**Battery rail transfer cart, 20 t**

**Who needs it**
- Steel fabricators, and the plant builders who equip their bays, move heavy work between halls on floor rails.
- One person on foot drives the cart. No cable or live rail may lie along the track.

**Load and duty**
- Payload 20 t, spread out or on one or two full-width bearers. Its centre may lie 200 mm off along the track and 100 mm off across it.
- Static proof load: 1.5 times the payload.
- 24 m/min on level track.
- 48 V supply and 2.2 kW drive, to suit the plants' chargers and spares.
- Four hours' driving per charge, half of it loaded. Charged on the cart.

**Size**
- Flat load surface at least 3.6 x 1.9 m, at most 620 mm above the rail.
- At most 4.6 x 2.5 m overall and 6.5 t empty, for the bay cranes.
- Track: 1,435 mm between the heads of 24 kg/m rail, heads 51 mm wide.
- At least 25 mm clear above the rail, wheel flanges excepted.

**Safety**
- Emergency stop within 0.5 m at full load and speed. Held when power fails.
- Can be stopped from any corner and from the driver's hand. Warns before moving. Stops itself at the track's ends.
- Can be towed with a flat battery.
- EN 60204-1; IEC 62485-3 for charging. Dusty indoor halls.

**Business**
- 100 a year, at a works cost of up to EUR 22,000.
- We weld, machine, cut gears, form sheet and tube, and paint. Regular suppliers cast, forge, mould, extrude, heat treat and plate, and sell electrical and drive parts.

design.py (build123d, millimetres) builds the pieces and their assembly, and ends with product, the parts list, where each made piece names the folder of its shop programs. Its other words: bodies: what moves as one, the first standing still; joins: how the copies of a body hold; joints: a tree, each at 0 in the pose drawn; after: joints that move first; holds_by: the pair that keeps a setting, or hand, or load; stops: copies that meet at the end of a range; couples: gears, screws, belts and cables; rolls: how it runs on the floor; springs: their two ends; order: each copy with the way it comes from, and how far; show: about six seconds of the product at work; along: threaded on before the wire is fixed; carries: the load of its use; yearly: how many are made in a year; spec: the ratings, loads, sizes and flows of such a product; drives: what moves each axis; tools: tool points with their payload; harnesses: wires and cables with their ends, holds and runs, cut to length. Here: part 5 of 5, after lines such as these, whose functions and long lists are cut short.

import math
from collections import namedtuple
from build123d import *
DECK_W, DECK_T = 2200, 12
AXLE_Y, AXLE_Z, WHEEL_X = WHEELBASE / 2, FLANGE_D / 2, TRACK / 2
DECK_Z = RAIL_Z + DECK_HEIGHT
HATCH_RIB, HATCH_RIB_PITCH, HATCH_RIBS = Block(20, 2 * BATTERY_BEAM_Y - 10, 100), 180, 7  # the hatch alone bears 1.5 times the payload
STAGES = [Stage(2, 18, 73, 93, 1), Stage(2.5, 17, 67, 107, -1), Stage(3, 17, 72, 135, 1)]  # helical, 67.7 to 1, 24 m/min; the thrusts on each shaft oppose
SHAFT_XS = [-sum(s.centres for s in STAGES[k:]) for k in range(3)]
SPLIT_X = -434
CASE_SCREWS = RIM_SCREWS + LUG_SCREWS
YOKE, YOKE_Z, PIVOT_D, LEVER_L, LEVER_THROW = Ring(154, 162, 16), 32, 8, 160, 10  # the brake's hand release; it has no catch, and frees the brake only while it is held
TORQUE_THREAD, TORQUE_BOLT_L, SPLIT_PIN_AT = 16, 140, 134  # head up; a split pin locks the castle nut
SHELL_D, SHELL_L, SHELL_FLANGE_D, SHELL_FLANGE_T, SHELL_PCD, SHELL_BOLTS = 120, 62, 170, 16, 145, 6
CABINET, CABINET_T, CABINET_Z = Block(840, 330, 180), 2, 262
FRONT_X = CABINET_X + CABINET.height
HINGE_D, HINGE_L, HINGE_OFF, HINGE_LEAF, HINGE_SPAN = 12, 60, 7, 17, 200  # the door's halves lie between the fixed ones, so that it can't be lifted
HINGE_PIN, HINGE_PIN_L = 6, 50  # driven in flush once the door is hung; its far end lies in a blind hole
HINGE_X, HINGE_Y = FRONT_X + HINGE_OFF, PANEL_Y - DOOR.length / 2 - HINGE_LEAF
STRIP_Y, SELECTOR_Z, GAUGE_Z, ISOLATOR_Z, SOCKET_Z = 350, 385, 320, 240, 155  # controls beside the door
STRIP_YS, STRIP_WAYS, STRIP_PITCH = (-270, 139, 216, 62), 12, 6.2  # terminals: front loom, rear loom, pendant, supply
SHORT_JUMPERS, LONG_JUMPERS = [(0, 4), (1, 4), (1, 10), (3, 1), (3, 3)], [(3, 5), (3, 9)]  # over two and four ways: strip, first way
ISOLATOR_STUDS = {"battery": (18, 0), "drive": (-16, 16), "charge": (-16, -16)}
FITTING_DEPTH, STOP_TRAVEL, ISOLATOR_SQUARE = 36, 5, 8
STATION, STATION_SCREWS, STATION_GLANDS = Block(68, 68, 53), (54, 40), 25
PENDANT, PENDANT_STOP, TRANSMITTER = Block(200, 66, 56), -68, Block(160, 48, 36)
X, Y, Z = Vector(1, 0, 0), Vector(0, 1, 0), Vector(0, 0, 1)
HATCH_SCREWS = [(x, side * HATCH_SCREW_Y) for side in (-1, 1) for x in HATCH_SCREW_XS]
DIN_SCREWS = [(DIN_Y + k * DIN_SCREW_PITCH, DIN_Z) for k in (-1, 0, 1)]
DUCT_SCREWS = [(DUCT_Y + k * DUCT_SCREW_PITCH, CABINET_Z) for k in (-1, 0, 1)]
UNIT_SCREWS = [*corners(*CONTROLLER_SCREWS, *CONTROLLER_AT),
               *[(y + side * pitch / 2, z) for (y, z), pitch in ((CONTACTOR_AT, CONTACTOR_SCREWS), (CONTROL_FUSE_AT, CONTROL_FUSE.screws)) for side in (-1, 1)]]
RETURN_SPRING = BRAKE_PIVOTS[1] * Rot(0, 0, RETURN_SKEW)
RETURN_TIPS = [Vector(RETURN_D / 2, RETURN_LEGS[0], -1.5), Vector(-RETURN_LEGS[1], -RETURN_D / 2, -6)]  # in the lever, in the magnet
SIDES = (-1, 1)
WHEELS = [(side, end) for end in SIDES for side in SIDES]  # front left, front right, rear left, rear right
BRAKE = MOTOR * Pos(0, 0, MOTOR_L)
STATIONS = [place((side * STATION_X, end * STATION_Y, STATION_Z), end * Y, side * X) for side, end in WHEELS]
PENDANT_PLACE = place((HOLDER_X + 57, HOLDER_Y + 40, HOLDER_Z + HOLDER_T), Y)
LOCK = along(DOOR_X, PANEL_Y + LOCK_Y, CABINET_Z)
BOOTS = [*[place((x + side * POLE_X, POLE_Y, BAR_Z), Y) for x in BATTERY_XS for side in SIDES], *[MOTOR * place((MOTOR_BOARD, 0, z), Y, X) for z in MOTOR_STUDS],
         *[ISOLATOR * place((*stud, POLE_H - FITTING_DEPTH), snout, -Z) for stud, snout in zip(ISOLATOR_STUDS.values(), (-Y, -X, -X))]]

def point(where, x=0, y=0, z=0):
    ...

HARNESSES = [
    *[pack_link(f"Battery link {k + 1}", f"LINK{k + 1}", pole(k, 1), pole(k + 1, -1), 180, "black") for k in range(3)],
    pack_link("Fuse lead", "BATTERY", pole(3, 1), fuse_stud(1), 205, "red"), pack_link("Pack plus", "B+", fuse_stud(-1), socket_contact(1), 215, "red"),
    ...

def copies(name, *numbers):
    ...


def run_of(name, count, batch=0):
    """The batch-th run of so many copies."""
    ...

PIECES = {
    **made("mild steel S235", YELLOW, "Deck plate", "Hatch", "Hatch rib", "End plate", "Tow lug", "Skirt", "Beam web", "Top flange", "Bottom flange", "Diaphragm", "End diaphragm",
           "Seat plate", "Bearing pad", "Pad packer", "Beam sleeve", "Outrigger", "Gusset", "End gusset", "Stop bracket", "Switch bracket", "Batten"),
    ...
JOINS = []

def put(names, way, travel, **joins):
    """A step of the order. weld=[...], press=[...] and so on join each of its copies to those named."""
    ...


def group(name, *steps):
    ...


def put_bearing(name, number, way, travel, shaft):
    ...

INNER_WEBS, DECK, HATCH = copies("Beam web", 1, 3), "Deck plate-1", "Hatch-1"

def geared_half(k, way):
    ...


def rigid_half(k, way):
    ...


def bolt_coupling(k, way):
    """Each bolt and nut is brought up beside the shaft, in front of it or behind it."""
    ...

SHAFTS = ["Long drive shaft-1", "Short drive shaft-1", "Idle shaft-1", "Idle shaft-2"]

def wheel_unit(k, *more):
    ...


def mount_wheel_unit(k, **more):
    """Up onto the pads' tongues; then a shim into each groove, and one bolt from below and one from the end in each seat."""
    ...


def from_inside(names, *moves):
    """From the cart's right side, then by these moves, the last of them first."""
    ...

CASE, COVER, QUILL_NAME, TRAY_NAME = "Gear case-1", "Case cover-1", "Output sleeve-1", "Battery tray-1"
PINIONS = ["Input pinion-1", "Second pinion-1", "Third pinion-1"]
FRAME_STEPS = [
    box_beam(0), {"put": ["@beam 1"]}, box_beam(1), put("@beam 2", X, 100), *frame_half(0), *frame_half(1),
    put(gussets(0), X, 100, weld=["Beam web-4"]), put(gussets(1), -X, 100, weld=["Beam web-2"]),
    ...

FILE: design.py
DRIVE_STEPS = [
    {"put": [CASE]}, put(run_of("Case dowel", 2), -X, 30, press=[CASE]),
    group("input shaft", {"put": [PINIONS[0]]}, put("Input spacer-1", -X, 50), put("Input spacer-2", X, 90),
          put_bearing("Pinion bearing", 1, -X, 30, PINIONS[0]), put_bearing("Pinion bearing", 2, X, 70, PINIONS[0])),
    group("second shaft", {"put": [PINIONS[1]]}, put("Gear key-1", Y, 30), put("First wheel-1", -X, 80, press=[PINIONS[1]]), put("Thrust ring-1", -X, 30),
          put_bearing("Pinion bearing", 3, -X, 30, PINIONS[1]), put_bearing("Pinion bearing", 4, X, 30, PINIONS[1])),
    group("third shaft", {"put": [PINIONS[2]]}, put("Gear key-2", Y, 30), put("Second wheel-1", X, 60, press=[PINIONS[2]]), put("Thrust ring-2", X, 30),
          put_bearing("Roller bearing", 1, -X, 30, PINIONS[2]), put_bearing("Roller bearing", 2, X, 30, PINIONS[2])),
    group("output shaft", {"put": [QUILL_NAME]}, put("Output key-1", Y, 30), put("Output wheel-1", X, 120, press=[QUILL_NAME]), put("Output spacer-1", X, 90),
          put_bearing("Output bearing", 1, -X, 60, QUILL_NAME), put_bearing("Output bearing", 2, X, 60, QUILL_NAME)),
    group("gear train", {"put": ["@output shaft"]}, *[put(f"@{name} shaft", -Y, 100) for name in ("third", "second", "input")]),
    put("@gear train", -X, 140),  # meshed in a loading fixture, which holds the four shafts at their centres while the case goes over them
    put(COVER, -X, 60), put(run_of("Case bolt", len(CASE_SCREWS)), -X, 40), put("Output seal-1", -X, 60, press=[COVER]), put(["Output seal-2", "Input seal-1"], X, 40, press=[CASE]),
    put("Motor key-1", Y, 30), put("Input jaw hub-1", X, 40, press=[PINIONS[0]]),  # before the caps: an anvil backs the pinion's tail through the cover's bore, and spares its bearings
    *[step for n in (1, 2, 3) for step in (group(f"cap {n}", {"put": [f"Reducer cap-{n}"]}, put(f"Cap O ring-{n}", X, 20)), put(f"@cap {n}", -X, 80))],
    put(run_of("Plug ring", 3), -X, 70), put([*run_of("Reducer cap bolt", 12), *run_of("Oil plug", 2), "Breather-1"], -X, 70),
    put("Jaw spider-1", X, 30), put("Motor bell-1", X, 70), put(run_of("Bell screw", 4), X, 70),
    group("motor", {"put": ["Motor frame-1", "Motor armature-1", "Motor brush band-1"]}, {"put": ["Motor key-2"], "path": [30 * Y, -30 * X]}, put("Brake key-1", Y, 30),
          put("Motor jaw hub-1", -X, 40, press=["Motor armature-1"]),
          put(["Brake disc-1", "Brake magnet-1", "Brake plate-1", "Brake lever-1", "Brake return spring-1", *run_of("Brake pivot", 2)], X, 60), put(run_of("Brake screw", 3), X, 80)),
    put("@motor", X, 60), put(run_of("Motor screw", 4), X, 50), put("Rating plate-1", -Y, 20, glue=[CASE]),
]
TORQUE_STEPS = [  # once the axle is shimmed, the bolt is slid along its slot until the tube stands free in the lug; then the nut is tightened and pinned
    *[put(name, -Z, 150) for name in ("Torque tube-1", "Torque pad-2")],
    *[{"put": [name], "path": [(TORQUE_BOLT_L + 5) * Z, -100 * Y, -450 * Z]} for name in ("Torque washer-1", "Torque bolt-1")],
    *[put(name, -Z, 150) for name in ("Pad plate-2", "Castle nut-1")], put("Split pin-1", -Y, 50),
]
RAIL_UNITS = [*run_of("Terminal strip", len(STRIP_YS)), "Brake relay-1", "Radio receiver-1", "Safety relay-1", "Converter-1"]
ISOLATOR_BOOTS = run_of("Terminal boot", len(BOOTS))[-len(ISOLATOR_STUDS):]
BOX = ["Cabinet shell-1", "Cabinet front end-1", "Cabinet rear end-1"]
CABINET_STEPS = [
    {"put": [BOX[0]]}, put(run_of("Panel stud", 4), X, 200, weld=BOX[:1]), put(run_of("Cabinet strap", 2), -X, 30, weld=BOX[:1]),
    put(BOX[1], -Y, 50, weld=BOX[:1]), put(BOX[2], Y, 50, weld=BOX[:1]), put("Cabinet face-1", X, 50, weld=BOX),
    put(run_of("Hinge pin half", 2), X, 30, weld=["Cabinet face-1"]),
    put("Gasket M50-1", -Y, 40), put([*run_of("Gasket M32", 2), "Gasket M20-1"], Y, 40),
    put(["Gland M50-1", "Aerial-1"], -Y, 40), from_inside(["Nut M50-1", "Nut M12-1"], (0, 60, 0)),
    put(["Gland M32-1", "Gland M32-2", "Gland M20-1"], Y, 40), from_inside(["Nut M32-1", "Nut M32-2", "Nut M20-1"], (0, -200, 0)),
    put(["Battery gauge-1", "Charging socket-1"], X, 70),
    from_inside(["Selector-1", "Selector key-1", "Gauge ring-1", "Nut M40-1", "Isolator-1", "Isolator spindle-1"], (-55, 0, 0), (0, -150, 0)),
    put("Isolator hasp-1", X, 50), put(run_of("Nut M22", 2), X, 50), put("Isolator key-1", X, 30, press=["Isolator spindle-1"]),
]
PANEL_STEPS = [
    {"put": ["Mounting panel-1"]}, put(["DIN rail-1", "Wiring duct-1", "Motor controller-1", "Contactor-1", "Control fuse-1"], X, 50),
    put(run_of("Panel screw", len(DIN_SCREWS + DUCT_SCREWS)) + run_of("Unit screw", len(UNIT_SCREWS)), X, 100), put(RAIL_UNITS, X, 30, snap=["DIN rail-1"]),
    *[put(f"{name} jumper-{n}", X, 30, press=[f"Terminal strip-{strip + 1}"]) for name, spots in (("Short", SHORT_JUMPERS), ("Long", LONG_JUMPERS)) for n, (strip, _) in enumerate(spots, 1)],
]
PACK_STEPS = [
    {"put": [TRAY_NAME]}, put(run_of("Tray cleat", 2), Z, 120, weld=[TRAY_NAME]), put(run_of("Tray lug", 4), Z, 120, weld=[TRAY_NAME]),
    *[put(name, Z, 400) for name in run_of("Battery", 4)], put(run_of("Tie rod", 2), Z, 300), put("Clamp bar-1", Z, 100), put(run_of("Tie nut", 2), Z, 80),
    put(["Main fuse-1", "Pack socket-1", "Cable clip-3", "Cable clip-4"], Z, 80), put([*run_of("Fuse bolt", 2), *run_of("Socket screw", 2), "Clip screw-5", "Clip screw-6"], Z, 80),
    *[put(run_of("Terminal boot", 2, k), Z, 80, press=[f"Battery-{k + 1}"]) for k in range(4)], put("Fuse cover-1", Z, 80, snap=["Main fuse-1"]),
]
# Screws in tapped holes go in with medium threadlocker, save the plugs and those of the hatch. The gear case's split face takes liquid sealant.
# Wheel bearings and couplings are packed with grease; the reducer is filled through the breather's hole, up to the level plug.
ORDER = [
    group("chassis",  # built upside down, on trestles
          *FRAME_STEPS,
          wheel_unit(0, put("Axle key-1", -Y, 30), group("drive", *DRIVE_STEPS), put("@drive", X, 300), put("Axle circlip-1", X, 110), *rigid_half(1, X),
                     put("Torque pad-1", Z, 120), put("Pad plate-1", Z, 120)),
          *mount_wheel_unit(0), *TORQUE_STEPS,
          group("cross shaft", {"put": ["Cross shaft-1"]}, *geared_half(1, -X), *geared_half(2, X)), {"put": ["@cross shaft"], "path": [10 * X, -300 * Z]}, *bolt_coupling(0, X),
          wheel_unit(1, *rigid_half(2, -X)), *mount_wheel_unit(1, aside={f"{name}-2": -5 * X for name in ("Coupling sleeve", "Coupling seal", "Grease plug")}), *bolt_coupling(1, -X),
          wheel_unit(2), *mount_wheel_unit(2), wheel_unit(3), *mount_wheel_unit(3),
          put([*run_of("Loom clip", 2), *run_of("Cable clip", 2)], -Z, 50), put(run_of("Clip screw", 4), -Z, 50),
          put(copies("Nut M30", 2, 4), -X, 80), put(run_of("Travel switch", 2), -Z, 100), put(copies("Nut M30", 1, 3), -Z, 70)),
    {"put": ["@chassis"]},
    *[step for k, end in enumerate(SIDES) for step in (put(f"Alarm lamp-{k + 1}", end * Y, 50), put(f"Nut M22-{k + 3}", -end * Y, 40))],
    {"put": ["Gland M32-3"], "path": [150 * Y, -450 * Z]}, group("pack", *PACK_STEPS), put("@pack", Z, 450), put(run_of("Tray bolt", 4), Z, 450),
    put(run_of("Cabinet stud", 4), X, 300), group("cabinet", *CABINET_STEPS), put("@cabinet", X, 300), put(run_of("Flange nut", 4), X, 300),
    put(run_of("Panel spacer", 4), X, 300), group("panel", *PANEL_STEPS), put("@panel", X, 300), put(run_of("Flange nut", 4, 1), X, 300),
    *[put(names, side * X, 120) for k, (side, _) in enumerate(WHEELS) for names in ([f"Stop station box-{k + 1}", f"Stop station head-{k + 1}"], run_of("Station screw", 4, k))],
    put("Pendant holder-1", X, 300), from_inside(run_of("Holder screw", 2), (40, 0, 0), (0, 0, 60)), put("Transmitter-1", Z, 100), put(["Pendant-1", "Pendant stop head-1"], Z, 100),
    put(run_of("Terminal boot", 2, 4), Y, 30, press=["Motor frame-1"]), from_inside(ISOLATOR_BOOTS, (-30, 0, 0), (0, -150, 0)),
    group("door", {"put": ["Cabinet door-1"]}, put(run_of("Hinge door half", 2), -Y, 30, weld=["Cabinet door-1"]), put("Door seal-1", -X, 30, glue=["Cabinet door-1"]),
          put(["Lock barrel-1", "Lock plug-1"], X, 30), put("Lock nut-1", -X, 30), put("Lock cam-1", -X, 30)),
    from_inside(["@door"], (0, HINGE_OFF - HINGE_LEAF, 0)),
    *[from_inside([f"Hinge pin-{n}"], (0, 0, side * (HINGE_PIN_L + 2))) for n, side in enumerate(SIDES, 1)],
    group("hatch", {"put": [HATCH]}, *[put(rib, -Z, 120, weld=[HATCH]) for rib in run_of("Hatch rib", HATCH_RIBS)]), put("@hatch", Z, 150),
    put([*run_of("Hatch screw", len(HATCH_SCREWS)), *run_of("Hatch plug", 2), *run_of("Deck plug", 4)], Z, 50),
]
JOINS.extend([name, "Isolator-1", "press"] for name in ISOLATOR_BOOTS)
JOINS.extend([f"Hinge pin-{n}", f"Hinge pin half-{n}", "press"] for n in (1, 2))
JOINS.extend([name, "Pendant holder-1", "rests"] for name in ("Pendant-1", "Transmitter-1"))
JOINS.extend([name, "Battery tray-1", "rests"] for name in run_of("Battery", 4))  # captive between cleats and tie rods, under the bar


def wheel_body(k):
    return [SHAFTS[k], f"Wheel-{k + 1}", f"Wheel key-{k + 1}", f"Wheel spacer-{k + 1}", *run_of("Wheel bearing inner", 2, k)]


def axle(name, y, x=0):
    return {"name": name, "type": "hinge", "on": "frame", "moves": name, "at": (x, y, AXLE_Z), "axis": X}


PAYLOAD_KG, MOTOR_TORQUE, MOTOR_RPM, EFFICIENCY = 20000, 14, 1500, 0.87
RATIO = math.prod(s.wheel / s.pinion for s in STAGES)
STOPS = {**{f"corner stop {n}": (f"Stop station box-{n}", f"Stop station head-{n}", where * Pos(0, 0, STATION.height)) for n, where in enumerate(STATIONS, 1)},
         "pendant stop": ("Pendant-1", "Pendant stop head-1", PENDANT_PLACE * Pos(PENDANT_STOP, 0, PENDANT.height))}
GEAR_TRAIN = ["motor shaft", "second shaft", "third shaft", "driven wheelset"]

product = {
    "name": "Battery rail transfer cart, 20 t",
    "yearly": 100,
    "pieces": PIECES,
    "bodies": {
        "frame": [DECK],
        "driven wheelset": [*wheel_body(0), *wheel_body(1), "Cross shaft-1", *run_of("Hub key", 4),
                            *[n for name in ("Rigid hub", "Coupling hub", "Coupling sleeve", "Coupling seal", "Grease plug") for n in run_of(name, 2)],
                            *run_of("Coupling bolt", 2 * SHELL_BOLTS), *run_of("Coupling nut", 2 * SHELL_BOLTS), QUILL_NAME, "Output wheel-1", "Output spacer-1", "Output key-1",
                            "Axle key-1", "Axle circlip-1", *run_of("Output bearing inner", 2)],
        "left idle wheel": wheel_body(2),
        "right idle wheel": wheel_body(3),
        "third shaft": [PINIONS[2], "Second wheel-1", "Gear key-2", "Thrust ring-2", *run_of("Roller bearing inner", 2)],
        "second shaft": [PINIONS[1], "First wheel-1", "Gear key-1", "Thrust ring-1", *run_of("Pinion bearing inner", 2, 1)],
        "motor shaft": [PINIONS[0], *run_of("Input spacer", 2), *run_of("Pinion bearing inner", 2), "Input jaw hub-1", "Jaw spider-1", "Motor jaw hub-1",
                        *run_of("Motor key", 2), "Motor armature-1", "Brake key-1", "Brake disc-1"],
        "brake release": ["Brake lever-1"],
        "selector": ["Selector key-1"],
        "door": ["Cabinet door-1", "Door seal-1", *run_of("Hinge door half", 2), "Lock barrel-1", "Lock nut-1"],
        "lock": ["Lock plug-1", "Lock cam-1"],
        "isolator": ["Isolator spindle-1", "Isolator key-1"],
        **{name: [head] for name, (_, head, _) in STOPS.items()},
    },
    "joins": JOINS,
    "joints": [
        axle("driven wheelset", -AXLE_Y), axle("left idle wheel", AXLE_Y, -WHEEL_X), axle("right idle wheel", AXLE_Y, WHEEL_X),
        *[axle(name, x - AXLE_Y, SPLIT_X) for name, x in zip(GEAR_TRAIN, SHAFT_XS)],
        {"name": "door", "type": "hinge", "on": "frame", "moves": "door", "at": (HINGE_X, HINGE_Y, CABINET_Z), "axis": -Z, "range": [0, 170], "after": {"lock": 90}, "holds_by": "hand"},
        {"name": "lock", "type": "hinge", "on": "door", "moves": "lock", "at": LOCK.position, "axis": X, "range": [0, 90], "holds_by": ["Lock barrel-1", "Lock plug-1"]},
        {"name": "isolator", "type": "hinge", "on": "frame", "moves": "isolator", "at": (FRONT_X, STRIP_Y, ISOLATOR_Z), "axis": X, "range": [0, 180],  # drive, off, charge
         "holds_by": ["Isolator-1", "Isolator spindle-1"]},
        {"name": "selector", "type": "hinge", "on": "frame", "moves": "selector", "at": (FRONT_X, STRIP_Y, SELECTOR_Z), "axis": X, "range": [0, 90],  # pendant, radio
         "holds_by": ["Selector-1", "Selector key-1"]},
        {"name": "brake release", "type": "hinge", "on": "frame", "moves": "brake release", "at": point(BRAKE, z=YOKE_Z), "axis": Z, "range": [0, LEVER_THROW]},
        *[{"name": name, "type": "slide", "on": "frame", "moves": name, "at": where.position, "axis": -Plane(where).z_dir, "range": [0, STOP_TRAVEL], "holds_by": [body, head]}
          for name, (body, head, where) in STOPS.items()],
    ],
    "stops": [{"joint": "brake release", "at": 0, "between": ["Brake lever-1", "Brake magnet-1"]}],
    "springs": [{"copy": "Brake return spring-1", "from": ["frame", point(BRAKE * RETURN_SPRING, *RETURN_TIPS[1])], "to": ["brake release", point(BRAKE * RETURN_SPRING, *RETURN_TIPS[0])]}],
    "couples": [{"follows": GEAR_TRAIN[k], "drive": GEAR_TRAIN[k + 1], "ratio": -STAGES[k].wheel / STAGES[k].pinion, "between": [PINIONS[k], wheel]}
                for k, wheel in ((2, "Output wheel-1"), (1, "Second wheel-1"), (0, "First wheel-1"))],
    "drives": [{"joint": "driven wheelset", "by": ["Motor frame-1", "Motor armature-1"], "rated": round(MOTOR_TORQUE * RATIO * EFFICIENCY),
                "peak": round(2 * MOTOR_TORQUE * RATIO * EFFICIENCY), "speed": round(6 * MOTOR_RPM / RATIO), "brake": True}],
    "rolls": {"along": Y, "wheels": [["driven wheelset", "Wheel-1", "Wheel-2"], ["left idle wheel", "Wheel-3"], ["right idle wheel", "Wheel-4"]], "driven_by": "driven wheelset"},
    "tools": [{"on": HATCH, "at": (0, 0, DECK_Z), "payload_kg": PAYLOAD_KG}],
    "carries": [{"on": [DECK, HATCH], "newtons": 9.81 * PAYLOAD_KG}],
    "harnesses": HARNESSES,
    "order": ORDER,
    "show": [{"light": True, "seconds": 0.5}, {"move": {"driven wheelset": 320}, "seconds": 3}, {"move": {"driven wheelset": 0}, "seconds": 3}],
    "spec": {"size": [DECK_W, None, DECK_Z], "grams": 5500000, "volts": 48, "watts": 2200, "run_hours": 4,
             "loads": [{"on": HATCH, "newtons": 9.81 * PAYLOAD_KG, "way": -Z}]},
}
